We sell boat gear through chandlers and marine dealers, and their customers keep asking for a camera drone that survives the sea. I want a small sealed quadcopter that takes off from the palm of a hand, films, lands on the water and floats. It should also dive to 30.5 m to look at an anchor or a hull, and come up by itself if everything stops. The picture goes to a phone. Under water it may come through a tether to a floating relay, which we'll sell separately.

It has to weigh 250 g ready to fly and fit a cockpit locker shelf of 260 x 230 x 50 mm without being taken apart. I need 5.4 minutes of hover on a charge, and a battery that wet fingers can swap on deck without tools. It lives in salt water, so IP68. The camera must see clearly from 25 degrees above the horizon to straight down, because that's where the anchor is. Nudging a mast or a hull side mustn't bring a blade into contact. Give me one accessory connection on top and one underneath, each with 5 V, 0.3 A and a pair of data wires.

Dealers do our repairs. They have a counter, a small screwdriver and no pressure tank, so they must be able to replace a smashed rotor and whatever carries it without opening the watertight hull. Plan for 3,000 a year. It will retail at about $900, so parts, assembly and a share of the tooling should stay under $300.

# The design

**What the water and the air ask**

At 30.5 m the sea presses with 1,025 x 9.81 x 30.5 = 0.31 MPa. To come up unpowered, the craft must displace more than its mass. In the air I want thrust of twice the weight, about 5 N in all.

**1. A low oval hull, held open by frames**

A round tube carries pressure best. An oval 60 x 37 mm at the waist has a section of about 1,880 mm². A round tube of that area is 49 mm across and stands 53 mm high on 4 mm feet, which is over the 50 mm shelf. The oval stands 41 mm high.

Pressure tries to flatten an oval, so frames cross it at most 18 mm apart. As a clamped strip, the 1.5 mm polycarbonate wall then sees 0.31 x 17² / (2 x 1.5²) = 20 MPa, against a yield of about 60. The frames' own bending, worst over the boards where they are 5 to 6 mm deep, has to be worked out. Two pillars also join roof and keel between the battery and the boards.

**2. Fixed arms with 71 mm propellers**

Folding arms would need a moving joint with three motor leads through it. Fixed, the craft measures 235 x 202 mm and fits the shelf. Guard rings of 100 mm would lower the hover power, but the front pair starts 34.3 mm from the centreline, so the craft would be 2 x (34.3 + 100) = 269 mm wide, over the shelf's 260. The guards are hollow and shut from below by a bonded strip, so they also serve as floats.

**3. Flooded motors, no shaft seals**

Sealed motors would need four rotating seals, each running dry in air and holding 0.31 MPa under water. I let the water in instead. The windings are epoxy coated, the bearings are ceramic, and the pods drain through their floors. Only static seals remain.

- In air, I estimate 1.4 N a propeller at 30,000 rpm for 11 mN m. The motor gives 8 mN m continuously and 21 at its 8 A peak. A hover takes at most 6, so full thrust is for short bursts.
- Under water the same blades work at low speed. Scaled by density, 8 mN m is reached near 875 rpm and gives about 1 N a rotor, less in reverse. The buoyancy to overcome is about 0.24 N in all, so separate thrusters aren't needed.
- Each hand of propeller has its own key: 4.6 mm round with flats 3.6 apart, or 5.2 with 3.2. Neither fits the other's bell, so a dealer can't mix them up.

**4. Arms that unplug outside the sealed hull**

Each arm is one glass-filled nylon moulding of root, guard, strut and motor pod. Its plug enters a socket in a saddle on the hull, and two M2 screws from below hold it. The socket's contacts are closed at the back and their insert is bonded in, so an empty socket doesn't flood the hull. The saddles hook behind the hull wall as the two shells close, so the glue there mainly seals.

**5. The battery is a drawer with the tail cap as its handle**

A sealed-in battery would save a large seal, but it can't be swapped. Three 600 mAh cells hold 11.1 x 0.6 = 6.7 Wh. At the 65 W of a 250 g craft that is 6.1 minutes, or 5.4 on 88% of the charge.

The carrier is bonded to the tail cap and runs in the hull's frames, which keep the cap from hinging open. A key stops it upside down. The depth presses the cap onto the hull, so the loop latch carries just handling loads and, in the sun, the push of warmed air inside. The 1.5 mm O-ring has 0.35 mm of squeeze on a glass-filled PBT collar, stiffer than the polycarbonate around it.

**6. A camera that tilts in dry air**

Tilting a sealed pod would add a wet rotating joint. Instead the camera turns inside a fixed dome of 12.25 mm radius and 1.8 mm wall, which sees 0.31 x 12.25 / (2 x 1.8) = 1.1 MPa.

A 2 g servo drives it 1:1 through a 26-tooth gear and a sector of the same radius, from 30 degrees up to 90 down. Camera and cradle weigh under 3 g with their centre within 5 mm of the axis, so gravity asks 0.15 mN m. The servo's rated 15 mN m is there for the cable and the foam damper. At its 30 mN m peak a tooth carries 30 / 6.5 = 4.6 N, about 22 MPa at its root.

**7. Boards that come out through the nose**

Three boards stand on a tray screwed to the camera pod. Undo two nose screws and pod, tray and boards slide out together. The motor board's twelve pins leave four sockets in the keel. The other hull leads are anchored under the roof near the nose and have slack to follow the tray until they can be unplugged. An aluminium plug through the keel, with 20 fins outside, cools the motor bridges.

**8. Tooling money**

At 3,000 a year moulding pays for the plastics, and turning suits the small metal parts. To hold the cost, one port ring and one cover serve both roof and keel, and each guard strip fits left and right. Four different arms and four different saddles are the expensive exception.

**Making**

- Shells, caps, nose collar, saddles, dome, tray, port rings and covers, propellers, spinners: moulded polycarbonate.
- Arms, plugs, pod rings, guard strips, camera cradle: moulded PA6-GF30.
- Also moulded: battery carrier in PC-ABS, tail collar in PBT-GF30, camera frame and servo gear in acetal, sector gear in PA6.
- O-ring grooves in tail collar and arm plugs: milled after moulding, so no split line crosses a seal.
- Motor bases, bells, heat spreader: 6061 aluminium, turned, milled and anodised. Shafts: 316 stainless.
- Bought: stators, magnet rings, bearings, cells with protection module, servo, camera, sensors, aerials, connectors, O-rings, screws.

**Assembly**

1. Seal sensors, electrodes and port contacts into the shells.
2. Lay collars and wired saddles into the keel, then bond the roof on.
3. Build the camera drive into the nose cap. Add tray and boards, plug in the hull leads, slide everything home and fit two screws.
4. Fit the heat spreader, shut the open tail with a test plug and test for leaks.
5. Solder the pack, bond it into the carrier with lid and tail cap, and slide it in. Close both ports.
6. Build and balance the motors, fit them to the arms, then plug in and screw on each arm.
7. Pressure test at 0.46 MPa, check how it floats, fly.

**Check against the brief**

The model that follows has none of the grilles, the bumper, the wider tip gap or the lighter mouldings asked for below. All hold up its release.

- Mass 250 g: missed. The pieces with all wiring sum to about 271 g. The mouldings must give up 21 g, plus what the grilles, bumper and wider tip gap add, without softening the guards or the tail seal. The shells have little to spare, since a 1.2 mm wall would see 0.46 x 17² / (2 x 1.2²) = 46 MPa in the pressure test, so whether that much can be found has to be worked out.
- Shelf 260 x 230 x 50: met, at 235 x 202 x 41.
- 30.5 m and IP68: to be tested. The weak spot is the tail seal, whose gap I estimate opens by 0.16 mm at depth, out of 0.35 of squeeze. At the test's 0.46 MPa that becomes 0.24; whether the remaining 0.11 covers the tolerances must be worked out.
- Life in salt water: to be tested. Steel screws and shafts sit in the motors' aluminium behind sealant, whose life, like the coatings', isn't known.
- Floats unpowered: to be tested. It displaces about 288 cm³, which leaves 17 g in fresh water. How much of that the squeezed hull loses at 30.5 m is still to be calculated. It should lie 12 degrees nose up in the sea and up to 22 in fresh water, with the aerials only millimetres clear.
- 5.4 minutes of hover: missed at this mass. 271 g takes 65 x (271 / 250)^1.5 = 73 W, which leaves 4.8 minutes. At 250 g it takes 88% of the charge before the grilles' drag is counted, and even drained flat the cells give only 6.7 / 0.09 = 74 W for that time. With the grilles on, their drag must be won back by larger cells or better blades, within the 250 g; then it's to be tested.
- Camera: to be tested, with a smaller picture near straight down. Under water the dome shows a distant scene as if 33 mm ahead of the lens, which focuses from 25. I expect the full picture to be clear to about 75 degrees down; beyond that the chin enters it. Looking straight down, the chin's edge lies about 5 mm behind the lens and 11 mm below it, which leaves atan(5 / 11) = 24 degrees of view on that side. So from 75 degrees down the video board must crop the picture evenly on all sides, by software that isn't in the model yet, until straight down it reaches 20 degrees either way, 4 short of the chin. From 1 m above an anchor it then still shows 2 x tan 20 = 0.73 m from front to back.
- Nudges: to be tested against a mast or a hull side, missed against fingers from above. The guards stand at least 6 mm outside the tips, but at the front only about 2 mm of air lies between tip and guard, so a hard knock may press a guard into its own blades. How far it bends the wet nylon needs a sum, and the gap must be widened to suit. The tips run level with the guards' crowns, so fingers from above aren't kept out, and a mast can reach the dome through the 69 mm gap between the front guards. A bumper across that gap must shield it, clear of the camera's view. A clip-on grille over each rotor must stop a fingertip; its drag and grams have to be worked out.
- Palm launch: missed. The blades run some 25 mm above the feet. A curled finger reaches them, so the rotors need a grille underneath too, whose drag and grams have to be worked out with those of the upper one.
- Battery swap: no tool is needed, but the grip of wet fingers is to be tested. I estimate 7 N to lift the latch.
- Dealer repair: met for the arm, with two screws and the hull left shut. A leak at its plug would wet the contacts but not the hull. Whether fingers can undo the smooth spinner against the locking patch on its thread is to be tested.
- Accessory connections: met, with four contacts each and 5 V limited to 0.35 A.
- Picture on a phone: to be tested. Wi-Fi carries it in the air and afloat, and under water the top connection's data pair carries it up the tether.
- Under $300: not costed. Parts, assembly and the tooling share have to be added up before release. The shared port parts and strips and the missing shaft seals serve it.

design.py (build123d, millimetres) builds the pieces and their assembly, and ends with product, the parts list, where each made piece names the folder of its shop programs. Its other words: bodies: what moves as one, the first standing still; joins: how the copies of a body hold; joints: a tree, each at 0 in the pose drawn; couples: gears, screws, belts and cables; cables: drawn only; order: each copy with the way it comes from, and how far; show: about six seconds of the product at work; yearly: how many are made in a year; spec: the ratings, loads, sizes and flows of such a product; drives: what moves each axis; tools: tool points with their payload; balances: it walks, flies, swims or balances. Part 1 of 3:

FILE: design.py
"""ISA sealed camera drone: a 250 g quadcopter that flies, floats and dives to 30.5 m.

The nose points to -y and the craft's left is +x. Heights count from the middle plane of the hull, MID over the floor.
"""
import math
from collections import namedtuple
from functools import cache

from build123d import *


MID = 22.5                                  # room under the keel for the latch's tab and the heat spreader's fins
DRAFT = 0.7                                 # degrees on moulded walls
SLOPE = math.tan(math.radians(DRAFT))
BOND = 0.05                                 # a side, in bonded seats
M2_HOLE, HEAD_ROOM, INSERT_D, INSERT_L, SHORT_INSERT_L = 2.3, 4.4, 3, 4, 3

# Hull: (y, half width, half height) from the tail seam to the nose seam
TAIL_Y, NOSE_Y = 38, -81
HULL = [(TAIL_Y, 22.3, 16.4), (24, 24.7, 17.3), (10, 27.2, 18.1), (-4, 29.2, 18.5), (-18, 30, 18.5),
        (-33, 29.2, 18.4), (-48, 27.3, 18), (-63, 25, 17.3), (NOSE_Y, 22, 16.3)]
SHOULDER, CROWN = 0.6, 1.1                  # how full the oval sections are
WALL = 1.5
LIP_IN, LIP_H = 0.7, 1.0                    # bonded step joint between the shells; ribs and pillars are bonded there too
RIB, RING_RIB = 1.0, 1.2
BAY_RIBS_Y, BAY_PLAY = (21, 3, -7), (0.2, 0.35)   # frames round the battery; play beside it, and over and under it, where the depth closes them
LEAD_NOTCH = (16.8, 3.4, 2.2)               # in the keel's frames, for the rear motors' leads: middle, width, depth
PROBE_NOTCH = (9, 1.2, 10.3)                # likewise, for the leads of the tail's leak electrodes
BULKHEAD_Y, PILLAR_W = -15, 22              # its two pillars carry the roof against the keel
RING_RIBS_Y, RING_RIB_Z = (-25.5, -42, -59.5), 12.6   # frames that guide the tray; the leads pass under it
COMB_Y, COMB_DEPTH = -68, 1.2               # under the roof, close behind the nose: it anchors the leads that follow the tray out
COMB_SLOTS = {"aerials": (-4, 2.4), "hull": (2.6, 5.4), "port": (7.8, 2.4)}   # middle, width

# Tail seal: a glass-filled collar, stiff against the depth, with a 1.5 mm O-ring in a milled groove
LAND = (19.7, 14.1)
COLLAR_WALL, COLLAR_OUT, COLLAR_IN, COLLAR_FLANGE = 2.1, 4.2, 2.5, (0.6, 1.2)
CAP_CORD, CAP_GROOVE, CAP_SEAL_Z = 1.5, (2.0, 1.0), 2.25   # groove: width, depth
CAP_PLAY, SEAL_LEAD_IN = 0.15, (1.1, 0.4)   # every bore opens at 20 degrees to more than its O-ring: length, rise

# Nose seal: the cap's spigot enters a seamless collar, so the depth presses the hull onto it. The O-ring lies between the spigot's shoulder and the collar's ledge
NOSE_LAND, NOSE_PLAY, NOSE_WALL = (19.45, 13.9), 0.1, 1   # the shoulder, and its play in the collar; the wall of collar and spigot
NOSE_SHOULDER_L, NOSE_COLLAR_L = 1.8, 5
NOSE_RIM, NOSE_CORING = 1.3, (2.6, -6)      # the cap is cored out between its rim and its spigot: depth, down to this height

# Tail cap and its loop latch under the keel. The cap is the battery cartridge's end and grip, so the bay's frames keep it from hinging open
TAIL = [HULL[0], (46, 20.8, 15.5), (55, 18.8, 14.2)]
TAIL_EDGE = 2.5
RIM_LAND, RIM_RELIEF = 0.7, 0.15            # only the rim's outer land meets the hull, clear of its gate marks
TAIL_RIB_X, TAIL_RIB_T, TAIL_RIB_Y, TAIL_CHEEK_H = 7, 1.1, 45, 12   # ribs and cheeks into which the carrier is bonded
LATCH_W, LATCH_L, LATCH_WINDOW, LATCH_BAR, LATCH_Z = 13.8, 19, 6, 2.4, 17.9
LATCH_T = (2.9, 1.8, 1.3)                   # at its root, its bar and the tab's tip: a finger lifts it off the tooth with about 7 N
LATCH_TAB, LATCH_PLAY = (6.5, 2.8), 0.3     # a finger tab runs on from the bar: length, and how far it leaves the keel
PULL_RIDGE = (17, 20.8, 2.2, 3)             # two fingers hook it beside the skids: half width, depth, thickness, corner
TOOTH_W, TOOTH_L, TOOTH_Z = 5.2, 5, 19
SKID_X, SKID_Y, SKID = 8.3, 21, (1.3, 14)   # the rear feet shield the latch

# Nose cap, dome and lights
NOSE = [HULL[-1], (-85.5, 21, 15.8), (-90, 19.8, 15.1)]
FACE_Y, FACE_LEAN, FACE_EDGE = -87.8, 6, 0.5
DOME_Y, DOME_R, DOME_WALL = -87.4, 12.25, 1.8
DOME_DIP, DOME_SEAT, DOME_SPIGOT = 11, 1, (11.5, 1.1)   # the dome looks down by this angle; its shoulder, so far behind its centre, and its spigot (radius, length) are bonded all round
CHIN = ((10.6, -4), (15, -17))              # between these sides the chin is cut back to the dome's seat, for the view straight down
LIGHT_X, LIGHT_Y, LIGHT_D, LIGHT_TAIL_D = 16.5, -86.3, 3, 1.6
LUG_X, LUG_Z, LUG_R, LUG_T, LUG_L, LUG_FOOT, LUG_HEEL = 17.8, -13.6, 2.8, 3, 6, 3, 20   # the nose screws' lugs run down along the front feet, and bear there as heels
CORD, GROOVE = 1.2, (1.55, 0.9)             # all small O-rings

# Accessory ports in roof and keel: a quarter-turn cover under two tabs
PORT_Y, PORT_TOP, PORT_DEPTH, PORT_R = -3, 18.4, 3.2, 10.3
COVER_R, COVER_LUG = 8.3, (8, 1.5, 9.1)     # width, height, radius
COVER_TURN, COVER_RAMP = 75, (4, 0.5)       # a ramp on each lug draws the cover down onto its seal: length, drop
COVER_EAR, COVER_EAR_ANGLE = (1.6, 1.2), -44   # two nails turn it by two ears in the groove, beside the tabs: width, height
TAB_W, TAB_REACH, TAB_END_R, GROOVE_DEPTH = 10, (12.7, 11.5), 3.5, 0.6   # the rear tab reaches further
NAIL_NOTCH = ((5.4, 9), 1.6, 0.9)           # beside the rear tab: place, radius, depth
PORT_FLOOR, PORT_SEAL_R, COVER_STOP = 2, 6.6, 1.1
CONTACT_D, CONTACT_RIM = 7, (8.6, 0.8)

# Arms. All plan points are those of the left side.
Arm = namedtuple("Arm", "rotor guard_r strut_angle strut scallop seam root socket heading socket_l pocket hollow funnel")
REAR = Arm(
    rotor=(71.7, 58.9), guard_r=42.5, strut_angle=224.3,
    strut=[(4, 4.1), (10.3, 5.2), (22, 6.1), (32, 6.3), (39, 6.35)],               # radius, half width
    scallop=[(23.2, 32.5), (20.7, 25.5), (19.5, 16), (20.8, 8.5), (23.1, 1), (26.2, -8), (29.3, -16.5), (31, -21)],
    seam=[(24.2, 30.7), (25.9, 14), (30.4, -1.9)],
    root=[((20.5, 30.6), (28.6, -8), 12), ((24.3, 30.7), (30.5, -1.9), 9.4), ((27.3, 32.6), (35.2, 7.3), 7.3),   # rear edge, front edge, half height
          ((30.2, 35.7), (41.9, 14.8), 5.6), ((32.1, 38.6), (47.3, 18.2), 4.5), ((33.2, 42), (53.5, 19.9), 3.6), ((33.8, 46), (58, 20.5), 3)],
    socket=(25.6, 16.6), heading=37, socket_l=11, pocket=((-2, 2), 2.2), hollow=(7, 353),
    funnel=[((1, 11), (-12, -18.5), 11), ((7.4, 10.6), (-6, -15.6), 8), ((10.6, 10.4), (2.6, -11.8), 5.9),       # along and across the socket
            ((14.5, 10.2), (11.9, -9.9), 4.2), ((18.6, 10), (19.2, -9.6), 2.7)])
FRONT = Arm(
    rotor=(75.8, -58.7), guard_r=41.5, strut_angle=141.5,
    strut=[(4, 3.8), (10.3, 5.9), (16, 7), (23, 7), (31, 6), (38, 4.8)],
    scallop=[(31.2, -11.5), (29.3, -16.5), (27.1, -24), (24.9, -34), (23.4, -44), (23, -51), (23.8, -58), (25.1, -63)],
    seam=[(33.1, -19.6), (28.2, -35), (26.8, -54)],
    root=[((30, -13), (23, -59), 10.8), ((33.2, -19.6), (27.2, -54.3), 7.7), ((37, -23.2), (30, -52.5), 6.2),
          ((41.6, -25.6), (32.5, -52.5), 5), ((47, -26.5), (34.3, -53.7), 4), ((52, -25.6), (36.5, -57), 3.3)],
    socket=(28.3, -34.5), heading=-20, socket_l=7, pocket=((-2, 7.4), 1.4), hollow=(13, 353),
    funnel=[((-6, 17), (0, -21), 9.2), ((-0.3, 14.2), (5.2, -17.3), 6.3), ((4.3, 12.1), (7.6, -14.8), 4.8),
            ((9.3, 11.4), (9.3, -14), 3.6), ((13, 11), (10.3, -13.6), 2.6)])
ARMS = {"rear": REAR, "front": FRONT}
CUSP, CUSP_ANGLE = (29.3, -16.5), 63        # where the two saddles of a side meet
SADDLE_WALL = 1.3
SADDLE_NECK, SADDLE_HEAD, SADDLE_HEAD_T = (8.7, 4.9), (11.4, 8.4, 2.5), 1.3   # the shells close round the neck, and the head hooks behind their wall
SADDLE_TIP_Y = -60.8                        # the front saddle's feather edge ends blunt
SADDLE_ROOM_Y = {"rear": (-23.5, 20), "front": (-23, 14.5)}   # ends of the hollow, across the socket
GUARD_T, GUARD_TOP, GUARD_BOTTOM = 4.2, 5, -3.5
GUARD_WALL, GUARD_STRIP_W, GUARD_STRIP_T = 1.0, 2.4, 1.1   # a strip, bonded in a rebate, shuts each guard into a stiff float
STRUT_UP, STRUT_DOWN = 1.3, 0.5
STRUT_FOOT = (1.2, 0.9)                     # the ledge where a strut meets its guard: length, width beyond the strut
CHANNEL_W, SPINE_WALL, CHANNEL_ROOF, ROOT_POCKET_L = 3.6, 1.0, -0.2, 5    # lead channel under the strut
SPINE_BOTTOM, SPINE_RUN_OUT = -6.5, 5       # the channel's walls run on under the guard into the root
POD_R, POD_BOTTOM = 10.3, -14.2
POD_WALL, POD_FLOOR, POD_FLOOR_T = 1.1, -11, 1.5
POD_OPENING_R, POD_RING_T, POD_RING_SPIGOT = 7.75, 0.9, (0.6, 1.1)
POD_CATCH, POD_CATCH_X = (3, 0.38, 0.5), -1.6   # the ring snaps under two ledges (width, reach, height) that lie off centre to key it
POD_WINDOW_TOP, POD_WINDOW_R, DRAIN_W, DRAIN_TOP, DRAIN_ANGLE = -7.8, 7.6, 1.6, -10.2, 160
CLIP_HOLE_D = 4.8

# Arm plug and socket
SPIGOT, SPIGOT_L, PLUG_FLANGE_T = (8.9, 5.5), 6, 1.5
SOCKET_WALL, WINGS, ARM_SCREW_Y, ARM_SCREW_BACK, ARM_SCREW_SEAT = 1.2, (18.8, 4.4), 7.5, 3, -3.9
WING_FLARE = (21, 2.2)                      # this wide, so far behind the mouth: 1.5 of wall all round each insert
ARM_PLAY, PLUG_SEAL_BACK = 0.12, 2.2
HEAD_GAP = 3.8                              # the counterbore of a front arm's forward screw opens this wide into the seam
PIN_BLOCK, PIN_D, PIN_PITCH, PIN_L = (5.6, 1.7), 0.9, 1.8, 3
JACK_BLOCK, JACK_D, JACK_L = (6.4, 2.6), 1.3, 3.4

# Flooded outrunner 1404, 9 slots, 12 poles, 3500 rpm/V
SHAFT_D, SHAFT_BOTTOM, SHAFT_TOP, SHAFT_THREAD_L = 2, -12.3, 11, 4.6
BEARING_D, BEARING_W, BEARING_SEAT_D, JOURNAL_D = 5, 2.5, 5.03, 1.99   # MR52: bonded in its seat, sliding on its journal
BALL_PCD, BALL_D = 3.4, 0.8
LEAD_IN = 0.2                               # on seats, spigots and the shaft's ends
BASE_D, BASE_T, TUBE_D, TUBE_TOP, TUBE_BORE, STATOR_SEAT_D = 13.4, 2.6, 6.2, -2.1, 4.2, 7
MOUNT_PCD, MOUNT_ANGLES, BASE_NOTCH = 9, (60, 180, 300), (4.4, 3.7)   # notch for the leads: width, from radius
STATOR_D, STATOR_Z, STATOR_H, STATOR_SLOTS, COIL_RISE = 13.9, -6.9, 4, 9, 1.0
TOOTH_STEM, TOOTH_SHOE, COIL_R, LEAD_JOINT_R, LEAD_Z = 1.3, 0.5, (3.9, 6.2), 6.8, -9
POLES, MAGNET_R, YOKE_R, YOKE_Z = 12, (7.15, 7.8), 8.6, (-7.2, -2.2)
YOKE_SEAT_R = 8.1                           # above the magnets the yoke is bored out for the bell's spigot
BELL_TOP, BELL_T, BELL_TOP_R, BELL_ROOM_R, BELL_RIM, BELL_SPIGOT = -0.5, 0.9, 7.4, 7.1, 0.5, 0.6
BELL_NECK_D, BELL_VENTS, BELL_VENT_D, BELL_VENT_PCD = 6.5, 6, 2.6, 10.6
KEYS, KEY_H, BELL_BORE = {"cw": (4.6, 3.6), "ccw": (5.2, 3.2)}, 2.6, 2   # diameter and flats: neither propeller goes on the other hand's bell
SHOULDER_D, KNURL_D, KNURL_L = 3, 2.06, 3   # the shaft is pressed into the bell up to its shoulder, against which the spinner clamps bell and propeller
SHIM, CLIP_GROOVE = (3, 0.2), (1.5, 0.5)    # DIN 6799 size 1.5

# Propeller: two blades of clear PC
HUB_D, HUB_Z, HUB_H = 13.2, 3.4, 3.5
HUB_SPOKE = 6                               # the hub is solid between the blades, which flare into it; all sections are stacked on its middle, so their pull bends nothing
BLADE = [(3, 11.2, 2, 2.8), (7.5, 8.8, 11, 2.6), (11.5, 8.8, 24, 2), (17, 10.4, 25, 1.6), (24, 11.6, 21.5, 1.4),   # radius, chord, angle, thickness
         (30, 10.6, 18.5, 1.4), (33.5, 8.4, 17, 1.35), (35.3, 6, 16, 1.3)]
CAMBER, TRAILING_EDGE = 0.06, 0.5           # the section stays full toward its tail, since PC fills no wall under 1 mm
AEROFOIL = [(0, 0, 0), (0, 0, 0.6), (0.3, 1.9, 0.45), (0.9, 0.8, 0.65), (1, 0, 0)]   # control points from the nose: share of chord, camber, thickness

# Spinner
SPINNER_D, SPINNER_FLANK, SPINNER_EYE_D = 13.7, 1.2, 4.2
SPINNER_WALL, SPINNER_BOSS_D = 1.1, 5.6

# Camera tilt, in the dome
TILT_DRAWN, TILT_RANGE = 10, (-90, 30)      # degrees above level
TILT_AHEAD = 1.1                            # the axis lies this far ahead of the dome's centre
HOOD_D, HOOD_L, CRADLE_D, CRADLE_BACK, CRADLE_FRONT, LENS_D = 11, 6, 14, 2.6, 2.4, 8
CAMERA_W, CAMERA_L = 8.5, 5
CHEEK_X, CHEEK_T, CHEEK_R, PIVOT_D, PIVOT_HOLE = 7.1, 1.7, 2.4, 1.5, 1.55
DAMPER, DAMPER_GAP = (4.5, 1), 0.7          # a squeezed foam washer keeps the camera from shaking in its play
RIBBON_X, RIBBON_W, RIBBON_T = 0, 6, 0.3    # the camera's flat cable widens to 12.5 only at its plug
MODULE, TEETH, BACKLASH, GEAR_X, GEAR_T, MESH_ANGLE = 0.5, 26, 0.05, 5.2, 1.2, 14
FRAME_Y, FRAME_T, FRAME_SCREWS = -82, 1.2, (13.6, 5.2)
GEAR_NOTCH = (2.6, 8.8)                     # in the frame's window, clear of the servo gear's teeth: width, top
SERVO, SERVO_FRONT_X, SERVO_EAR_X, SERVO_EAR_Z, SERVO_SPLINE = (15.5, 8.2, 16), 4, -3, 9.7, 2.6

# Battery cartridge: 3 cells, 11.1 V, 600 mAh
CELL, CELL_PLAY, SWELL = (24, 55, 5), (0.4, 0.9), 1.6   # play beside and behind them, at the pocket's floor; they may swell by a tenth under the lid
CELL_TAB, CELL_TAB_X, CELL_PAD = (4, 3.3, 0.2), 8, (22, 1.5)   # the tabs pass through a foam pad and through slots in the protection board
PROTECTION, PROTECTION_PARTS, PROTECTION_Y = (22, 15, 1), (10, 14, 1.1), 6   # its front, behind the carrier's
CARRIER_WALL, CARRIER_FRONT_Y, LID_T, LID_R, LID_INSET = 1.05, BULKHEAD_Y + 1.4, 0.3, 1.2, 0.35
CARRIER_KEY = (3, 5, 1.5)                   # under its nose: upside down, it stops at the first frame
BATTERY_SOCKET, SOCKET_AHEAD, SOCKET_FLANGE, SOCKET_RIB, FLOAT = (12.4, 4.4, 6.7), 2.2, (21, 1), (4, 1.4), 0.5   # it hangs on braids, and floats each way between the front wall and two ribs
BATTERY_PLUG, BATTERY_PLUG_L, BLADE_PITCH, OVER_TRAVEL = (12, 5), 3.2, 2.8, 1.5
BLADE_SECTION, BLADE_L, BLADE_TIP, BLADE_FUNNEL = (0.8, 2.8), 6, (0.25, 0.8), 0.8   # tip and funnel catch 1.05 sideways and 1.4 in height
BLADE_FOOT, BLADE_TAIL, BLADE_HOLE = 2.4, (1.4, 1.1), 1.8   # the tail is soldered in its plated hole and ends inside it, to slide over the thermal pad

# Board stack, on a tray that is screwed to the camera pod and slides out through the nose with it
STACK_Y, STACK_PITCH, BOARD, BOARD_R, BOARD_HOLE = -42, (24, 21), (30, 42), 1, 2.2
MOTOR_BOARD_Z, MOTOR_BOARD_T, BOARD_T = -5.4, 1.2, 1.0
MOTOR_BOARD_ENDS = (24, 25)                 # it reaches further ahead, over the dock, and further back, under the battery's plug
SLEEVE, GROMMET = (3, 9), (5.2, 4)          # diameter and length; diameter and waist
TRAY_Y, TRAY_TOP, TRAY_WALL, TRAY_FLOOR, TRAY_SLOT, TRAY_BEVEL = (-59.5, -17), 2.5, 1.3, 1.8, (17, -52.5), (0.9, 1.3)
TRAY_PLAY = (0.25, 0.1, 0.3)                # in the frames: at each side, under it, over it
LEG_X, LEG_Z, EAR_R = 16.4, (1.2, 4.8), 1.8  # the front ends of the tray's legs, whose ears lie under the camera frame's upper screws
COUNTERSUNK, COUNTERSINK_D, STACK_SCREW_L = (3.8, 1.2), 4.6, 16   # ISO 7046 M2, whose cone runs out at 4.4: the head lies 0.1 inside the tray's underside

# Motor dock: each saddle's leads end in a socket of their own in the keel's front frame. The motor board's pins enter them as the tray slides home
DOCK_X, DOCK_SOCKET, DOCK_NECK, DOCK_HEADER = {"rear": 3.25, "front": 9.75}, (6.4, 5.4, 2.6), (5.2, 1.5), (25.4, 3.2, 4.4)
DOCK_FUNNEL, DOCK_DROP = 0.5, 0.4            # the sockets lie this far under the tray

# Keel and roof fittings
SPREADER_D, SPREADER_RIM, SPREADER_Z, SPREADER_WALL, SPREADER_NECK = 19, (22, 1.5), -18, 0.8, (17, 6)   # neck: diameter, from height
FINS, FIN_H, FIN_GAP = 20, 3.5, 1.6          # a crown of fins stands out of the keel, in the rotors' wash
PAD, PAD_GAP, PAD_RAMP = (13, 13, 2.2), 1.5, (3, 1.1)   # the board squeezes the pad; in service it rides up the ramp
SENSORS_Y, SENSOR_D, SENSOR_SEAT = (-20.2, -70), 3.4, 14.4
PROBES, PROBE_D, PROBE_DEPTH = ((9, -21, 14.8), (3.5, 31.5, 14)), 1.5, 1.8   # leak electrodes: a pair amidships and a pair at the tail seal; x, y, seat
SPREADER_SEAL_Z, SPREADER_SEAL_R, DESICCANT, DESICCANT_Y = 3.6, 9.1, (18, 9, 3), 32.5
PATCH, PATCH_Y, PATCH_Z, AERIAL, AERIAL_Y, AERIAL_Z = (12, 12, 2), -50.5, 15.8, (14, 6, 0.3), -63.8, 15   # well forward, where the roof floats highest

# Sockets on the boards: (x, y) about the stack's middle. All are plugged while pod and tray are out of the hull
EDGE_X, EDGE_Y = BOARD[0] / 2, BOARD[1] / 2
BATTERY_PINS_Y, LINK_X = 23, (7, 10.4)
MOTOR_SOCKETS = {"power link": (LINK_X[0], -MOTOR_BOARD_ENDS[0]), "signal link": (-LINK_X[0], -MOTOR_BOARD_ENDS[0])}
FLIGHT_SOCKETS = {"pod": (9.4, -EDGE_Y), "video": (-3.6, -EDGE_Y), "power link": (LINK_X[1], EDGE_Y), "signal link": (-LINK_X[1], EDGE_Y), "hull": (0, EDGE_Y)}
VIDEO_SOCKETS = {"camera": (-3, -EDGE_Y), "port": (10.4, -EDGE_Y), "link": (-1, EDGE_Y), "satellite": (-9.3, 16.3), "radio": (-3, 2)}

# Sizes that follow
BORE = (LAND[0] - COLLAR_WALL, LAND[1] - COLLAR_WALL)
NOSE_BORE = tuple(half - CAP_GROOVE[1] - NOSE_WALL for half in NOSE_LAND)
NOSE_COLLAR = tuple(half + NOSE_PLAY + NOSE_WALL for half in NOSE_LAND)
TILT_Y = DOME_Y - TILT_AHEAD
PORT_SEAT = PORT_TOP - PORT_DEPTH
TAB_Z = PORT_SEAT + COVER_LUG[1] + 0.05
LATCH_CATCH_Y = TAIL_Y - LATCH_L + LATCH_BAR
POCKET_DRAFT = (3 * CELL[2] + SWELL) * math.tan(math.radians(0.55))
CARRIER_W, CARRIER_H = CELL[0] + 2 * (CELL_PLAY[0] + POCKET_DRAFT + CARRIER_WALL), CARRIER_WALL + 3 * CELL[2] + SWELL + LID_T
CARRIER_TOP, CARRIER_FLOOR = CARRIER_H / 2 - LID_T, CARRIER_WALL - CARRIER_H / 2
CELLS_Y, PACK_Z = PROTECTION_Y + PROTECTION[2] + CELL_PAD[1], CARRIER_FLOOR + 1.5 * CELL[2]
CARRIER_L = CELLS_Y + CELL[1] + CELL_PLAY[1] + POCKET_DRAFT + CARRIER_WALL
FLANGE_Y = CARRIER_WALL + POCKET_DRAFT + 0.1
SOCKET = (SPIGOT[0] + 2 * SOCKET_WALL + 0.1, SPIGOT[1] + 2 * SOCKET_WALL + 0.1)
STACK = [(x * STACK_PITCH[0] / 2, STACK_Y + y * STACK_PITCH[1] / 2) for x in (-1, 1) for y in (-1, 1)]
MOTOR_BOARD_TOP = MOTOR_BOARD_Z + MOTOR_BOARD_T
FLIGHT_BOARD_Z = MOTOR_BOARD_TOP + (SLEEVE[1] - BOARD_T) / 2
VIDEO_BOARD_Z = MOTOR_BOARD_TOP + SLEEVE[1]
PLUG_Z = MOTOR_BOARD_TOP + BATTERY_PLUG[1] / 2
TRAY_X, TRAY_BOTTOM = EDGE_X + 0.2 + TRAY_WALL, MOTOR_BOARD_Z - TRAY_FLOOR
DOCK_Y, DOCK_Z, HEADER_Y = RING_RIBS_Y[2], TRAY_BOTTOM - DOCK_DROP - DOCK_SOCKET[2] / 2, STACK_Y - MOTOR_BOARD_ENDS[0]
DOCK_GAP = DOCK_Y - DOCK_SOCKET[1] / 2 - HEADER_Y - DOCK_HEADER[1]
COLLAR_BACK = COLLAR_IN + COLLAR_FLANGE[1]
BELL_ROOF, BLADE_Z = BELL_TOP - BELL_T, HUB_Z + HUB_H / 2
SERVO_Y = TILT_Y + MODULE * TEETH * math.cos(math.radians(MESH_ANGLE))
SERVO_Z = MODULE * TEETH * math.sin(math.radians(MESH_ANGLE))
POST_Z = (SERVO[2] / 2 + 0.25, SERVO[2] / 2 + 3.25)
POD_BORE = POD_R - POD_WALL
SPREADER_H = MOTOR_BOARD_Z - PAD_GAP - SPREADER_Z
BOTH = (1, -1)
UP, DOWN = (Align.CENTER, Align.CENTER, Align.MIN), (Align.CENTER, Align.CENTER, Align.MAX)


# ---------------------------------------------------------------- sections and planes

def level(z):
    return Plane.XY.offset(z)


def across(y):
    """The plane across the hull at y; it faces the nose."""
    return Plane.XZ.offset(-y)


def along(x):
    return Plane.YZ.offset(x)


def arch(a, b, lean=0.0):
    """Control points of half a full oval, 2a wide and b high, whose feet lean in."""
    foot = a - lean * abs(b)
    return [(a, 0), (foot, b), (SHOULDER * a, CROWN * b), (-SHOULDER * a, CROWN * b), (-foot, b), (-a, 0)]


def oval(a, b, below=None, lean=0.0):
    with BuildSketch() as section:
        with BuildLine():
            Bezier(arch(a, b, lean))
            Bezier(arch(a, -(below or b), lean)[::-1])
        make_face()
    return section.sketch.face()


def grown(size, more):
    return oval(size[0] + more, size[1] + more)


def half_oval(a, b, skirt=0.0):
    """The upper half of an oval, with straight sides for skirt below its middle."""
    with BuildSketch() as section:
        with BuildLine():
            Bezier(arch(a, b, SLOPE))
            if skirt:
                Polyline((-a, 0), (-a - skirt * SLOPE, -skirt), (a + skirt * SLOPE, -skirt), (a, 0))
            else:
                Line((-a, 0), (a, 0))
        make_face()
    return section.sketch.face()


def chord_oval(start, end, height):
    """An upright oval between two points of the plan."""
    a, b = Vector(*start), Vector(*end)
    way = (a - b).normalized()
    return Plane((a + b) / 2, x_dir=way, z_dir=way.cross(Vector(0, 0, 1))) * oval((a - b).length / 2, height, lean=SLOPE)


def stadium(size, grow=0.0):
    with BuildSketch() as section:
        SlotOverall(size[0] + 2 * grow, size[1] + 2 * grow)
    return section.sketch.face()


def polygon(*corners):
    with BuildSketch() as section:
        with BuildLine():
            Polyline(*corners, close=True)
        make_face()
    return section.sketch.face()


def turned(*corners):
    """A section (radius, z) for revolving about z."""
    return Plane.XZ * polygon(*corners)


def disc(d):
    return Face(Wire.make_circle(d / 2))


def polar(r, angle):
    return r * math.cos(math.radians(angle)), r * math.sin(math.radians(angle))


def socket_at(arm):
    """An arm's and its saddle's own frame: x is the way in which the arm is pulled off."""
    return Pos(*arm.socket) * Rot(0, 0, arm.heading)


def guard_at(arm):
    """On the rotor's axis, x along the strut toward the hull."""
    return Pos(*arm.rotor) * Rot(0, 0, arm.strut_angle)


def mirrored(piece, about=Plane.XZ):
    with BuildPart() as part:
        add(piece)
        mirror(about=about, mode=Mode.REPLACE)
    return part.part


# ---------------------------------------------------------------- hull

def scallop_plan(arm, inset=0.0, reach=9):
    """All that lies outboard of the line between the silver hull and an arm's saddle."""
    line = [(x - inset, y) for x, y in arm.scallop]
    (x0, y0), (x1, y1) = line[0], line[-1]
    with BuildSketch() as plan:
        with BuildLine():
            Spline(line)
            Polyline((x1, y1), (x1 + reach / 2, y1 - reach), (40 + reach, y1 - reach), (40 + reach, y0 + reach), (x0 + reach / 2, y0 + reach), (x0, y0))
        make_face()
    return plan.sketch.face()


@cache
def hull_skin():
    with BuildPart() as skin:
        loft([across(y) * half_oval(a, b) for y, a, b in HULL])
    return skin.part


@cache
def half_hull(inset=0.0, skirt=0.0):
    """The upper half of the hull, scalloped for the saddles; with inset, the room behind a wall of that thickness."""
    low, high = -4, 20
    with BuildPart() as cuts:
        for arm in (REAR, FRONT):
            loft([level(z) * scallop_plan(arm, inset + z * SLOPE) for z in (low, high)], ruled=True)
        mirror(about=Plane.YZ)
        if not inset:
            split(bisect_by=across(SADDLE_TIP_Y - BOND), keep=Keep.BOTTOM)
    with BuildPart() as hull:
        loft([across(y) * half_oval(a - inset, b - inset, skirt) for y, a, b in HULL])
        add(cuts.part, mode=Mode.SUBTRACT)
    return hull.part


def rib(y, start, *openings, thickness=RIB):
    """A frame across the hull from the height start outward, with these openings."""
    with BuildPart() as frame:
        with BuildSketch(level(start)):
            with Locations((0, y)):
                Rectangle(70, thickness)
        extrude(amount=22, taper=-0.55)
        for opening in openings:
            extrude(across(y) * opening, amount=2, both=True, mode=Mode.SUBTRACT)
    return frame.part


def window(x0, x1, height):
    """An opening in a frame that widens toward the joint of the shells."""
    lean = (height + 3) * 2 * SLOPE
    return polygon((x0 - lean, -3), (x1 + lean, -3), (x1, height), (x0, height))


def tray_opening(keel):
    """The opening of a ring rib. The keel's ribs are the tray's bed, the roof's hold its walls down."""
    side, bed, ledge = TRAY_X + TRAY_PLAY[0], TRAY_PLAY[1] - TRAY_BOTTOM, TRAY_TOP + TRAY_PLAY[2]
    if keel:
        guide = [(side + 0.2, -3), (side, bed - TRAY_BEVEL[1]), (side - TRAY_BEVEL[0], bed), (EDGE_X - 0.5, bed), (EDGE_X - 0.7, bed + 2.2)]
    else:
        guide = [(side + 0.2, -3), (side + 0.1, ledge), (EDGE_X + 0.5, ledge), (EDGE_X + 0.3, bed), (EDGE_X - 0.7, bed + 2)]
    half = [*guide, (10.5, RING_RIB_Z - 1.4), (5, RING_RIB_Z)]
    return polygon(*half, *[(-x, z) for x, z in reversed(half)])


def notch(middle, width, depth):
    return window(middle - width / 2, middle + width / 2, depth)


def dock_openings():
    """The keel's front frame is shut under the tray, but for a notch for each motor socket and a slot for the range sensor's lead."""
    with BuildSketch() as upper:
        add(tray_opening(keel=True))
        split(bisect_by=Plane.ZX.offset(DOCK_DROP - TRAY_BOTTOM), keep=Keep.BOTTOM)
    seats = [notch(s * x, DOCK_NECK[0], DOCK_SOCKET[2] / 2 - DOCK_Z) for x in DOCK_X.values() for s in BOTH]
    return upper.sketch.face(), *seats, notch(DOCK_X["rear"], 2.6, RING_RIB_Z)


def bay_openings(y, keel):
    """A frame round the battery stays whole at the sides. Slots pass the cartridge's key, the motors' and electrodes' leads and, in the front one, the port's."""
    openings = [notch(0, CARRIER_W + 2 * BAY_PLAY[0], CARRIER_H / 2 + BAY_PLAY[1])]
    if y < PORT_Y or keel:
        openings.append(notch(0, CARRIER_KEY[0] + 1, RING_RIB_Z if y < PORT_Y else CARRIER_H / 2 + CARRIER_KEY[2] + BAY_PLAY[1]))
    if keel:
        openings += [notch(s * PROBE_NOTCH[0], *PROBE_NOTCH[1:]) for s in BOTH]
    if y < REAR.socket[1] and keel:
        openings += [notch(s * LEAD_NOTCH[0], *LEAD_NOTCH[1:]) for s in BOTH]
    return openings


def tab_plan(grow=0.0):
    with BuildSketch() as plan:
        with Locations((0, (TAB_REACH[0] - TAB_REACH[1]) / 2)):
            RectangleRounded(TAB_W + 2 * grow, sum(TAB_REACH) + 2 * grow, TAB_END_R + grow)
    return plan.sketch.face()


def nail_notch():
    """About the port's axis, from the well's floor."""
    place, r, depth = NAIL_NOTCH
    with BuildPart() as scoop:
        with Locations((*place, PORT_DEPTH - depth)):
            Cone(r - 0.5, r + 0.5, 2 * depth, align=UP)
    return scoop.part


def comb():
    """The leads are pressed into its slots and fixed with a dab of silicone."""
    with BuildPart() as ledge:
        with BuildSketch(level(RING_RIB_Z)):
            with Locations((0, COMB_Y)):
                Rectangle(22, RIB)
        extrude(amount=6, taper=-0.55)
        for slot in COMB_SLOTS.values():
            extrude(across(COMB_Y) * Pos(0, RING_RIB_Z) * notch(*slot, COMB_DEPTH), amount=2, both=True, mode=Mode.SUBTRACT)
    return ledge.part


def neck_slot(arm):
    """The notch in the side of each shell that closes round a saddle's neck."""
    return socket_at(arm) * along(-6).location * notch(0, SADDLE_NECK[0], SADDLE_NECK[1] / 2 + BOND)


def shell(keel):
    """Either half of the hull, with z pointing outward from the joint. The keel half has the lip and the fittings."""
    joint = -LIP_H if keel else LIP_H
    with BuildPart() as room:
        add(half_hull(WALL, 2))
        for y in BAY_RIBS_Y:
            add(rib(y, joint, *bay_openings(y, keel)), mode=Mode.SUBTRACT)
        add(rib(BULKHEAD_Y, joint, notch(0, BATTERY_SOCKET[0] + 2 * (FLOAT + BAY_PLAY[0]), BATTERY_SOCKET[1] / 2 + FLOAT + BAY_PLAY[1] - PLUG_Z),
                *(polygon((s * (PILLAR_W / 2 - 0.4), -3), (s * 25, -3), (s * 24, 5), (s * 18, 11.5), (s * (PILLAR_W / 2 + 1.5), 13), (s * PILLAR_W / 2, 11)) for s in BOTH),
                thickness=RING_RIB), mode=Mode.SUBTRACT)
        for y in RING_RIBS_Y:
            add(rib(y, joint, *(dock_openings() if keel and y == DOCK_Y else [tray_opening(keel)]), thickness=RING_RIB), mode=Mode.SUBTRACT)
        with Locations((0, TAIL_Y, 0)):                                                # seats of the collars
            Box(70, 2 * (COLLAR_IN - BOND), 50, mode=Mode.SUBTRACT)
        with BuildSketch(level(-3)):
            with Locations((0, NOSE_Y)):
                Rectangle(70, 2 * (NOSE_COLLAR_L + BOND + RING_RIB))
        extrude(amount=25, taper=-DRAFT, mode=Mode.SUBTRACT)
        with BuildSketch(level(PORT_SEAT - PORT_FLOOR)):                               # boss round the port's well
            with Locations((0, PORT_Y)):
                Circle(PORT_R + 1.3)
        extrude(amount=8, taper=-DRAFT, mode=Mode.SUBTRACT)
        extrude(level(TAB_Z - WALL) * Pos(0, PORT_Y) * tab_plan(1.4), amount=5, taper=-DRAFT, mode=Mode.SUBTRACT)
        if keel:
            bosses = [((0, STACK_Y), SPREADER_D + 3, RING_RIB_Z), ((0, STACK_Y), SPREADER_RIM[0] + 3, -SPREADER_Z - SPREADER_RIM[1] - WALL)]
            bosses += [((0, y), SENSOR_D + 3.6, SENSOR_SEAT) for y in SENSORS_Y]
            bosses += [((s * x, y), PROBE_D + 2, seat) for x, y, seat in PROBES for s in BOTH]
            for place, d, z in bosses:
                extrude(level(z) * Pos(*place) * disc(d), amount=9, taper=-DRAFT, mode=Mode.SUBTRACT)
        else:
            add(comb(), mode=Mode.SUBTRACT)
            for (w, l, _), y, z in ((PATCH, PATCH_Y, PATCH_Z), (AERIAL, AERIAL_Y, AERIAL_Z)):   # flats for the two aerials
                with Locations((0, y, z)):
                    Box(w + 0.6, l + 0.4, 4, align=UP, mode=Mode.SUBTRACT)
    with BuildPart() as half:
        add(half_hull())
        rim = half_hull(LIP_IN + (BOND if keel else 0)).faces().sort_by(Axis.Z)[0]
        extrude(rim, amount=joint, dir=(0, 0, 1), mode=Mode.ADD if keel else Mode.SUBTRACT)
        if keel:
            add(nose_lugs())
            for s in BOTH:                                                             # skids beside the latch
                for z, thicker, longer in ((MID, 0, 0), (15.5, 0.2, 9)):
                    with BuildSketch(level(z)):
                        with Locations((s * SKID_X, SKID_Y)):
                            Rectangle(SKID[0] + thicker, SKID[1] + longer)
                loft()
            face = LATCH_CATCH_Y + LATCH_PLAY
            tooth = polygon((face, 16.5), (face, TOOTH_Z), (face + 0.9, TOOTH_Z), (face + TOOTH_L, 16.5))
            extrude(along(0) * tooth, amount=TOOTH_W / 2, both=True)
        add(room.part, mode=Mode.SUBTRACT)
        for y, (a, b), depth in ((TAIL_Y + 1, LAND, COLLAR_IN + 1.5), (NOSE_Y - 1, NOSE_COLLAR, -1 - NOSE_COLLAR_L - BOND),
                                 (NOSE_Y, [half - NOSE_WALL - CAP_GROOVE[1] for half in NOSE_COLLAR], -NOSE_COLLAR_L - 2 * RING_RIB)):   # a frame stops the nose collar
            extrude(across(y) * half_oval(a + BOND + 0.06, b + BOND, 2), amount=depth, mode=Mode.SUBTRACT)
        for arm in (REAR, FRONT):
            slot = extrude(neck_slot(arm), amount=5, both=True, mode=Mode.SUBTRACT)
            mirror(slot, about=Plane.YZ, mode=Mode.SUBTRACT)
        with Locations((0, PORT_Y, PORT_SEAT)):
            Cone(PORT_R, PORT_R + 4 * SLOPE, 4, align=UP, mode=Mode.SUBTRACT)
            Cylinder(CONTACT_RIM[0] / 2 + BOND, CONTACT_RIM[1], align=DOWN, mode=Mode.SUBTRACT)
            Cylinder(CONTACT_D / 2 + BOND, 4, align=DOWN, mode=Mode.SUBTRACT)
            add(nail_notch(), mode=Mode.SUBTRACT)
        extrude(level(TAB_Z) * Pos(0, PORT_Y) * tab_plan(0.15), amount=3, mode=Mode.SUBTRACT)
        with BuildSketch(level(PORT_SEAT)):
            with Locations((0, PORT_Y)):
                Circle(PORT_SEAL_R + GROOVE[0] / 2)
                Circle(PORT_SEAL_R - GROOVE[0] / 2, mode=Mode.SUBTRACT)
        extrude(amount=-GROOVE[1], mode=Mode.SUBTRACT)
        if keel:
            with Locations((0, STACK_Y, -SPREADER_Z - SPREADER_RIM[1])):
                Cylinder(SPREADER_RIM[0] / 2 + BOND, 3, align=UP, mode=Mode.SUBTRACT)
                Cone(SPREADER_D / 2 + 0.02, SPREADER_D / 2 + 0.08, 6, align=DOWN, mode=Mode.SUBTRACT)
                Cone(SPREADER_D / 2 + 0.05, SPREADER_D / 2 + 0.05 + SEAL_LEAD_IN[1], SEAL_LEAD_IN[0], align=DOWN, mode=Mode.SUBTRACT)
            with Locations(*[(0, y, SENSOR_SEAT) for y in SENSORS_Y]):
                Cone(SENSOR_D / 2 + BOND + 5 * SLOPE, SENSOR_D / 2 + BOND, 5, align=UP, mode=Mode.SUBTRACT)
            with Locations(*[(s * x, y, seat) for x, y, seat in PROBES for s in BOTH]):
                Cylinder(PROBE_D / 2 + 0.02, PROBE_DEPTH, align=UP, mode=Mode.SUBTRACT)
            for s in BOTH:
                extrude(across(NOSE_Y) * Pos(s * LUG_X, -LUG_Z) * disc(INSERT_D), amount=-INSERT_L - 0.5, mode=Mode.SUBTRACT)
    return half.part


def lug_section(side, up, depth):
    """A nose lug, from the hull's flank past its screw down to this depth; up is the way of the roof along the section's y."""
    corners = [(LUG_R + 0.2, -4), (LUG_R, LUG_Z - 1.5), (LUG_FOOT / 2, -depth), (-LUG_FOOT / 2, -depth), (-LUG_R, LUG_Z - 1.5), (-LUG_R - 0.1, LUG_Z + 1.5)]
    return polygon(*[(side * (LUG_X + x), up * z) for x, z in corners])


def nose_lugs():
    """The keel's front feet, which take the nose screws."""
    with BuildPart() as lugs:
        for s in BOTH:
            extrude(across(NOSE_Y) * lug_section(s, -1, MID), amount=LUG_L + 1, dir=(0, 1, 0))
        split(bisect_by=Plane((0, NOSE_Y + LUG_L, -LUG_Z), z_dir=(0, -1, -2 * SLOPE)))
    return lugs.part


def make_upper_shell():
    return shell(keel=False)


def make_lower_shell():
    return shell(keel=True)


def collar_blank():
    """The tail's seal collar as it is moulded. z = 0 is the hull's end, +z points out of it."""
    (rise, thick), back = COLLAR_FLANGE, -COLLAR_BACK
    with BuildPart() as collar:
        loft([level(z) * grown(LAND, more) for z, more in ((-COLLAR_IN, 0.03), (COLLAR_OUT - 0.6, -0.03), (COLLAR_OUT, -0.25))], ruled=True)
        extrude(level(back) * grown(LAND, rise), amount=thick)
        loft([level(z) * grown(BORE, more) for z, more in ((back, 0.1), (COLLAR_OUT, 0))], mode=Mode.SUBTRACT)
    return collar.part


def make_collar():
    """The groove is milled, so no split line crosses it."""
    width, depth = CAP_GROOVE
    with BuildPart() as collar:
        add(collar_blank())
        with BuildSketch(level(CAP_SEAL_Z)):
            add(grown(LAND, 1))
            add(grown(LAND, -depth), mode=Mode.SUBTRACT)
        extrude(amount=width / 2, both=True, mode=Mode.SUBTRACT)
    return collar.part


def make_nose_collar():
    """One pin forms its whole bore. z = 0 is the hull's end, +z points out of it."""
    (length, rise), (width, depth) = SEAL_LEAD_IN, CAP_GROOVE
    ledge = -NOSE_SHOULDER_L - width
    with BuildPart() as collar:
        loft([level(z) * grown(NOSE_COLLAR, more) for z, more in ((-NOSE_COLLAR_L, -0.03), (0, 0.02))])
        loft([level(z) * grown(NOSE_LAND, NOSE_PLAY + more) for z, more in ((0, rise), (-length, 0.01), (ledge, -0.02))], ruled=True, mode=Mode.SUBTRACT)
        extrude(level(ledge) * grown(NOSE_LAND, NOSE_PLAY - depth), amount=-NOSE_COLLAR_L, mode=Mode.SUBTRACT)
    return collar.part


def tail_bore():
    """Sections of the tail cap's seal bore; its lead-in begins behind the rim's relief."""
    length, rise = SEAL_LEAD_IN
    steps = ((0, rise * (1 + RIM_RELIEF / length)), (length + RIM_RELIEF, 0), (COLLAR_OUT + 0.1, -0.03))
    return [across(TAIL_Y + depth) * grown(LAND, CAP_PLAY + more) for depth, more in steps]


def latch_line():
    """The latch's outer face from its root to the tip of its tab, as (y, z)."""
    (length, drop), under = LATCH_TAB, -LATCH_Z - LATCH_T[1]
    return (TAIL_Y, under + LATCH_L * 0.8 * SLOPE), (TAIL_Y - LATCH_L, under), (TAIL_Y - LATCH_L - length, -LATCH_Z - drop - LATCH_T[2])

def make_tail_cap():
    end_y, end_a, end_b = TAIL[-1]
    floor_y, cheek_x = end_y - WALL, (CARRIER_W + TAIL_RIB_T) / 2 + 2 * BOND
    with BuildPart() as ribs:
        with BuildSketch(across(TAIL_RIB_Y)):
            for x, height in ((TAIL_RIB_X, 40), (cheek_x, TAIL_CHEEK_H)):
                with Locations((x, 0), (-x, 0)):
                    Rectangle(TAIL_RIB_T, height)
        extrude(amount=TAIL_RIB_Y - end_y, taper=-0.55)
        with BuildSketch(across(CARRIER_FRONT_Y + CARRIER_L + BOND)):
            Rectangle(2 * TAIL_RIB_X + 4, CARRIER_H + 2 * BOND)
        extrude(amount=end_y - TAIL_RIB_Y, taper=-0.55, mode=Mode.SUBTRACT)
    with BuildPart() as room:
        loft([*tail_bore(), across(floor_y) * oval(end_a - WALL, end_b - WALL)], ruled=True)
        add(ribs.part, mode=Mode.SUBTRACT)
    with BuildPart() as latch:
        root, _, tip = outer = latch_line()
        inner = [(y, z + thick) for (y, z), thick in zip(outer, LATCH_T)]
        side = polygon(*outer, *reversed(inner), (TAIL_Y, -14.6), (TAIL_Y + 9, -14.4), (TAIL_Y + 3, root[1] + 0.1))
        extrude(along(0) * side, amount=LATCH_W / 2, both=True)
        plan = [(LATCH_W / 2 - 0.12, TAIL_Y + 9), (LATCH_W / 2, TAIL_Y), (LATCH_W / 2 - 0.25, tip[0] + 1.5), (LATCH_W / 2 - 1.75, tip[0])]
        extrude(polygon(*plan, *[(-x, y) for x, y in reversed(plan)]), amount=MID, both=True, mode=Mode.INTERSECT)
        half, depth, thick, corner = PULL_RIDGE
        with BuildSketch(across(TAIL_Y)):
            with Locations((0, -depth)):
                RectangleRounded(2 * half, 12, corner, align=(Align.CENTER, Align.MIN))
        extrude(amount=-thick, taper=8)
        with BuildSketch(across(TAIL_Y)):                                              # the ridge is open behind the tab, for the steel that forms it
            with Locations((0, root[1])):
                Rectangle(LATCH_W + 0.4, 3, align=(Align.CENTER, Align.MAX))
        extrude(amount=-thick, taper=-DRAFT, mode=Mode.SUBTRACT)
        extrude(level(-MID - 1) * latch_window(), amount=MID - 13, dir=(0, 0, 1), mode=Mode.SUBTRACT)
    with BuildPart() as cap:
        loft([across(y) * oval(a, b) for y, a, b in TAIL])
        fillet(cap.faces().sort_by(Axis.Y)[-1].edges(), TAIL_EDGE)
        add(latch.part)
        add(room.part, mode=Mode.SUBTRACT)
        extrude(across(TAIL_Y) * oval(TAIL[0][1] - RIM_LAND, TAIL[0][2] - RIM_LAND), amount=-RIM_RELIEF, mode=Mode.SUBTRACT)
    return cap.part


def latch_window():
    half = LATCH_WINDOW / 2
    return polygon((-half, LATCH_CATCH_Y), (half, LATCH_CATCH_Y), (half + 30 * SLOPE, LATCH_CATCH_Y + 30), (-half - 30 * SLOPE, LATCH_CATCH_Y + 30))


def frame_screws():
    return [(sx * FRAME_SCREWS[0], sz * FRAME_SCREWS[1]) for sx in BOTH for sz in BOTH]


def dome_plane(back=0.0):
    """Square to the dome's axis, so far behind its centre; it faces the water."""
    return Plane(Pos(0, DOME_Y) * Rot(90 + DOME_DIP, 0, 0)).offset(-back)


def nose_room(more=0.0):
    """The inside of the nose cap, whose floor lies flush with the dome's spigot."""
    with BuildPart() as room:
        loft([across(y) * grown(NOSE_BORE, more + lean) for y, lean in ((NOSE_Y + NOSE_COLLAR_L + 1, 0.03), (FACE_Y - 2, -0.1))])
        split(bisect_by=dome_plane(DOME_SEAT + DOME_SPIGOT[1] - more), keep=Keep.BOTTOM)
    return room.part


def make_nose_cap():
    face = Plane((0, FACE_Y, 0), z_dir=(0, *polar(1, FACE_LEAN)))
    (coring, low), depth, tip, flare = NOSE_CORING, CAP_GROOVE[1], NOSE_Y + NOSE_COLLAR_L, math.tan(math.radians(DOME_DIP + 1))
    with BuildPart() as hollow:
        loft([across(y) * grown(NOSE[0][1:], -NOSE_RIM - less) for y, less in ((NOSE_Y, 0), (NOSE_Y - coring, 0.15))])
        split(bisect_by=level(low))
    with BuildPart() as chin:
        extrude(across(NOSE_Y - 1) * polygon(*CHIN, *[(-x, z) for x, z in reversed(CHIN)]), amount=8, dir=(0, -1, 0), taper=-2)
        split(bisect_by=dome_plane(DOME_SEAT))
    with BuildPart() as cap:
        loft([across(y) * oval(a, b) for y, a, b in NOSE])
        split(bisect_by=face)
        fillet(cap.faces().sort_by(Axis.Y)[0].edges(), FACE_EDGE)
        for s in BOTH:
            extrude(across(NOSE_Y) * lug_section(s, 1, LUG_HEEL), amount=LUG_T, dir=(0, -1, 0))
            extrude(across(NOSE_Y) * Pos(s * LUG_X, LUG_Z) * disc(M2_HOLE), amount=LUG_T + 1, mode=Mode.SUBTRACT)
            extrude(across(NOSE_Y - LUG_T) * Pos(s * LUG_X, LUG_Z) * disc(HEAD_ROOM), amount=8, taper=-DRAFT, mode=Mode.SUBTRACT)
        add(hollow.part, mode=Mode.SUBTRACT)
        loft([across(y) * grown(NOSE_LAND, less) for y, less in ((NOSE_Y - coring, 0.03), (NOSE_Y + NOSE_SHOULDER_L, -0.03))])   # the spigot's shoulder
        loft([across(y) * grown(NOSE_LAND, less - depth) for y, less in ((NOSE_Y + NOSE_SHOULDER_L, 0.02), (tip - 0.6, -0.01), (tip, -0.3))], ruled=True)
        add(nose_room(), mode=Mode.SUBTRACT)
        for place in frame_screws():
            extrude(across(FRAME_Y) * Pos(*place) * disc(3.6), amount=5, taper=-DRAFT)
            extrude(across(FRAME_Y) * Pos(*place) * disc(1.4), amount=4.3, taper=DRAFT, mode=Mode.SUBTRACT)
        with Locations(dome_plane(DOME_SEAT)):                                         # the dome's seat; its cones open by more than the dip
            outer, bore = DOME_R + BOND, DOME_SPIGOT[0] + BOND
            Cone(outer, outer + 4 * flare, 4, align=UP, mode=Mode.SUBTRACT)
            Cone(bore - 2 * flare, bore, 2, align=DOWN, mode=Mode.SUBTRACT)
        add(chin.part, mode=Mode.SUBTRACT)
        for s in BOTH:                                                                 # the lights sit on a step
            extrude(across(LIGHT_Y) * Pos(s * LIGHT_X, 0) * disc(LIGHT_D + 2 * BOND), amount=4, mode=Mode.SUBTRACT)
            extrude(across(LIGHT_Y + 1.7) * Pos(s * LIGHT_X, 0) * disc(LIGHT_TAIL_D), amount=2, mode=Mode.SUBTRACT)
    return cap.part


def make_dome():
    """About its centre of curvature, with z along its axis."""
    (spigot, length), inner = DOME_SPIGOT, DOME_R - DOME_WALL
    end, tip = -DOME_SEAT - length, spigot - length * math.tan(math.radians(DOME_DIP + 1))
    with BuildPart() as dome:
        with BuildSketch(Plane.XZ):
            with BuildLine():
                CenterArc((0, 0), DOME_R, 0, 90)
                CenterArc((0, 0), inner, 0, 90)
                Line((0, inner), (0, DOME_R))
                Polyline((inner, 0), (inner, end), (tip, end), (spigot, -DOME_SEAT), (DOME_R, -DOME_SEAT), (DOME_R, 0))
            make_face()
        revolve(axis=Axis.Z)
    return dome.part


def make_port_ring():
    """Lines the well and carries the two tabs under which the cover turns. z = 0 is the well's floor."""
    inner, outer, tab_z = COVER_LUG[2] + 0.12, PORT_R - BOND, TAB_Z - PORT_SEAT
    with BuildPart() as ring:
        with BuildSketch(level(tab_z)):
            add(tab_plan())
            Circle(COVER_R + 0.15, mode=Mode.SUBTRACT)
        extrude(amount=PORT_DEPTH - tab_z - 0.1)
        with BuildSketch(level(PORT_DEPTH - GROOVE_DEPTH)):                            # the groove runs on through the front tab
            Circle(outer - 0.1)
            Rectangle(30, 15, align=(Align.CENTER, Align.MAX), mode=Mode.INTERSECT)
        extrude(amount=1, mode=Mode.SUBTRACT)
        add(nail_notch(), mode=Mode.SUBTRACT)
        with BuildSketch():
            with PolarLocations(0, 2):                                                 # stops for the cover's lugs
                with Locations((COVER_LUG[0] / 2 + 0.1, 0)):
                    Rectangle(COVER_STOP, inner, align=Align.MIN)
            Circle(COVER_R + 0.15, mode=Mode.SUBTRACT)
            Circle(outer - 0.3, mode=Mode.INTERSECT)
            add(disc(2 * outer) - disc(2 * inner))
        extrude(amount=tab_z + 0.1)
    return ring.part


def cover_ears(inner, outer, wider=0.0):
    with BuildSketch() as ears:
        with PolarLocations((inner + outer) / 2, 2, start_angle=COVER_EAR_ANGLE):
            Rectangle(outer - inner, COVER_EAR[0] + wider)
    return ears.sketch


def make_port_cover():
    """It locks clockwise, with the ramps leading."""
    (width, height, reach), (run, drop), ear_z = COVER_LUG, COVER_RAMP, PORT_DEPTH - 0.1 - COVER_EAR[1]
    with BuildPart() as lug:
        extrude(Plane.XZ * polygon((-width / 2, 0), (width / 2, 0), (width / 2, height - drop), (width / 2 - run, height), (-width / 2, height)), amount=reach, dir=(0, 1, 0))
        Cylinder(reach, height, align=UP, mode=Mode.INTERSECT)
    with BuildPart() as cover:
        Cone(COVER_R, COVER_R - PORT_DEPTH * SLOPE, PORT_DEPTH, align=UP)
        fillet(cover.edges().sort_by(Axis.Z)[-1], 0.5)
        with PolarLocations(0, 2):
            add(lug.part)
        extrude(cover_ears(COVER_R - 0.7, reach - 0.1), amount=ear_z)
        extrude(level(ear_z) * cover_ears(COVER_R - 0.7, PORT_R - 0.3), amount=COVER_EAR[1])
        Cylinder(PORT_SEAL_R - 1.3, PORT_DEPTH - WALL, align=UP, mode=Mode.SUBTRACT)
    return cover.part


# ---------------------------------------------------------------- saddles and arms

@cache
def outboard_of_seam(arm_name, shift=0.0):
    """All that lies on the arm's side of the seam between saddle and arm."""
    seam = Edge.make_three_point_arc(*[(x + shift, y) for x, y in ARMS[arm_name].seam])
    with BuildPart() as side:
        with Locations(seam.arc_center):
            Cylinder(seam.radius, 60)
    return side.part


@cache
def root_skin(arm_name):
    """The arm's root between its seam and its guard, solid."""
    arm = ARMS[arm_name]
    with BuildPart() as root:
        loft([chord_oval(*row) for row in arm.root])
        add(outboard_of_seam(arm_name), mode=Mode.INTERSECT)
    return root.part


def rail(points):
    """A closed outline through these points of its upper half, and their mirror images below."""
    halves = []
    for s in BOTH:
        rise = 1.25 * points[1].Z
        halves.append(Edge.make_spline([Vector(p.X, p.Y, s * p.Z) for p in points], [Vector(0, -0.1, s * rise), Vector(0, -0.1, -s * 1.25 * points[-2].Z)],
                                       parameters=list(range(len(points))), scale=False))
    return Wire(halves)


@cache
def saddle_rails(arm_name):
    """Points along the top of a saddle, rear to front: where it leaves the hull and where the arm begins."""
    arm, spots = ARMS[arm_name], [(1 - math.cos(math.pi * k / 6)) / 2 for k in range(7)]
    line, seam = Edge.make_spline([Vector(*p) for p in arm.scallop]), Edge.make_three_point_arc(*arm.seam)
    on = lambda skin, p: Vector(p.X, p.Y, max(hit.Z for hit, _ in skin.find_intersection_points(Axis(p, (0, 0, 1)))))
    tips = sorted((v.center() for v in root_skin(arm_name).vertices() if abs((v.center() - seam.arc_center).length - seam.radius) < 0.01), key=lambda p: -p.Y)
    seam = Edge.make_three_point_arc(tips[0], seam @ 0.5, tips[-1])
    at_hull = [line @ 0, *(on(hull_skin(), line @ u) for u in spots[1:-1]), line @ 1]
    at_arm = [tips[0], *(on(root_skin(arm_name), seam @ u + Vector(0.02, 0, 0)) for u in spots[1:-1]), tips[-1]]
    return at_hull, at_arm


@cache
def saddle_skin(arm_name, wall=0.0):
    """The blend from the hull to the arm; with wall, the sealed room in it."""
    at_hull, at_arm = saddle_rails(arm_name)
    rails = [[a + (b - a) * part for a, b in zip(at_hull, at_arm)] for part in (-0.3, 1.3)]
    for points in rails if wall else ():
        middle, half, top = (points[0].Y + points[-1].Y) / 2, (points[0].Y - points[-1].Y) / 2, max(p.Z for p in points)
        points[:] = [Vector(p.X - wall, middle + (p.Y - middle) * (1 - wall / half), p.Z * (1 - 0.8 * wall / top)) for p in points]
    flat = lambda points, x: [Vector(x, p.Y, p.Z) for p in points]
    with BuildPart() as skin:
        add(Solid.make_loft([rail(points) for points in (flat(rails[0], 5), *rails, flat(rails[1], 45))], ruled=True))
        add(outboard_of_seam(arm_name, -wall), mode=Mode.SUBTRACT)
    return skin.part


def cusp_plane(arm_name):
    """Between the two saddles of a side; it faces this one."""
    return Plane((*CUSP, 0), z_dir=(*polar(1 if arm_name == "rear" else -1, CUSP_ANGLE + 90), 0))


@cache
def saddle_place(arm_name):
    """The part of the hull's scallop that this saddle fills."""
    with BuildPart() as place:
        extrude(scallop_plan(ARMS[arm_name], -BOND / 2), amount=30, both=True)
        split(bisect_by=cusp_plane(arm_name).offset(BOND / 2))
        split(bisect_by=across(SADDLE_TIP_Y), keep=Keep.BOTTOM)
    return place.part


def saddle_room(arm_name, wall):
    """The hollow behind a wall of this thickness, in the saddle's own frame."""
    (low, high), more = SADDLE_ROOM_Y[arm_name], SADDLE_WALL - wall
    lean = 20 * SLOPE
    with BuildPart() as room:
        add(socket_at(ARMS[arm_name]).inverse() * saddle_skin(arm_name, wall))
        extrude(polygon((-40, low - more - 2 * lean), (20, low - more + lean), (20, high + more - lean), (-40, high + more + 2 * lean)), amount=25, both=True, mode=Mode.INTERSECT)
    return room.part


def socket_section(grow=0.0, span=WINGS[0]):
    with BuildSketch() as section:
        add(stadium(SOCKET, grow))
        RectangleRounded(span + 2 * grow, WINGS[1] + 2 * grow, 1 + grow)
    return section.sketch.face()


def socket_sections(arm, length, grow=0.0):
    """The socket's outside, from its mouth back."""
    span, flare = WING_FLARE
    return [along(arm.socket_l - back) * socket_section(grow + back * SLOPE * 0.8, width) for back, width in ((0, WINGS[0]), (flare, span), (length, span))]


@cache
def outboard_of_wall(arm_name, inset):
    """All that lies outboard of a face of the hull's side wall, in the saddle's own frame."""
    arm = ARMS[arm_name]
    with BuildPart() as half:
        loft([level(z) * scallop_plan(arm, inset + z * SLOPE) for z in (0, 20)], ruled=True)
        mirror(about=Plane.XY)
    return socket_at(arm).inverse() * half.part


def sleeve(arm_name):
    """It leads the wires through the saddle's hollow, and runs on as the head behind the hull's wall."""
    with BuildPart() as tube:
        with BuildSketch(along(-14)):
            RectangleRounded(*SADDLE_HEAD)
        extrude(amount=20, taper=-0.55)
        add(outboard_of_wall(arm_name, WALL + SADDLE_HEAD_T), mode=Mode.INTERSECT)
    return tube.part


def arm_screws(arm):
    return [(arm.socket_l - ARM_SCREW_BACK, s * ARM_SCREW_Y) for s in BOTH]
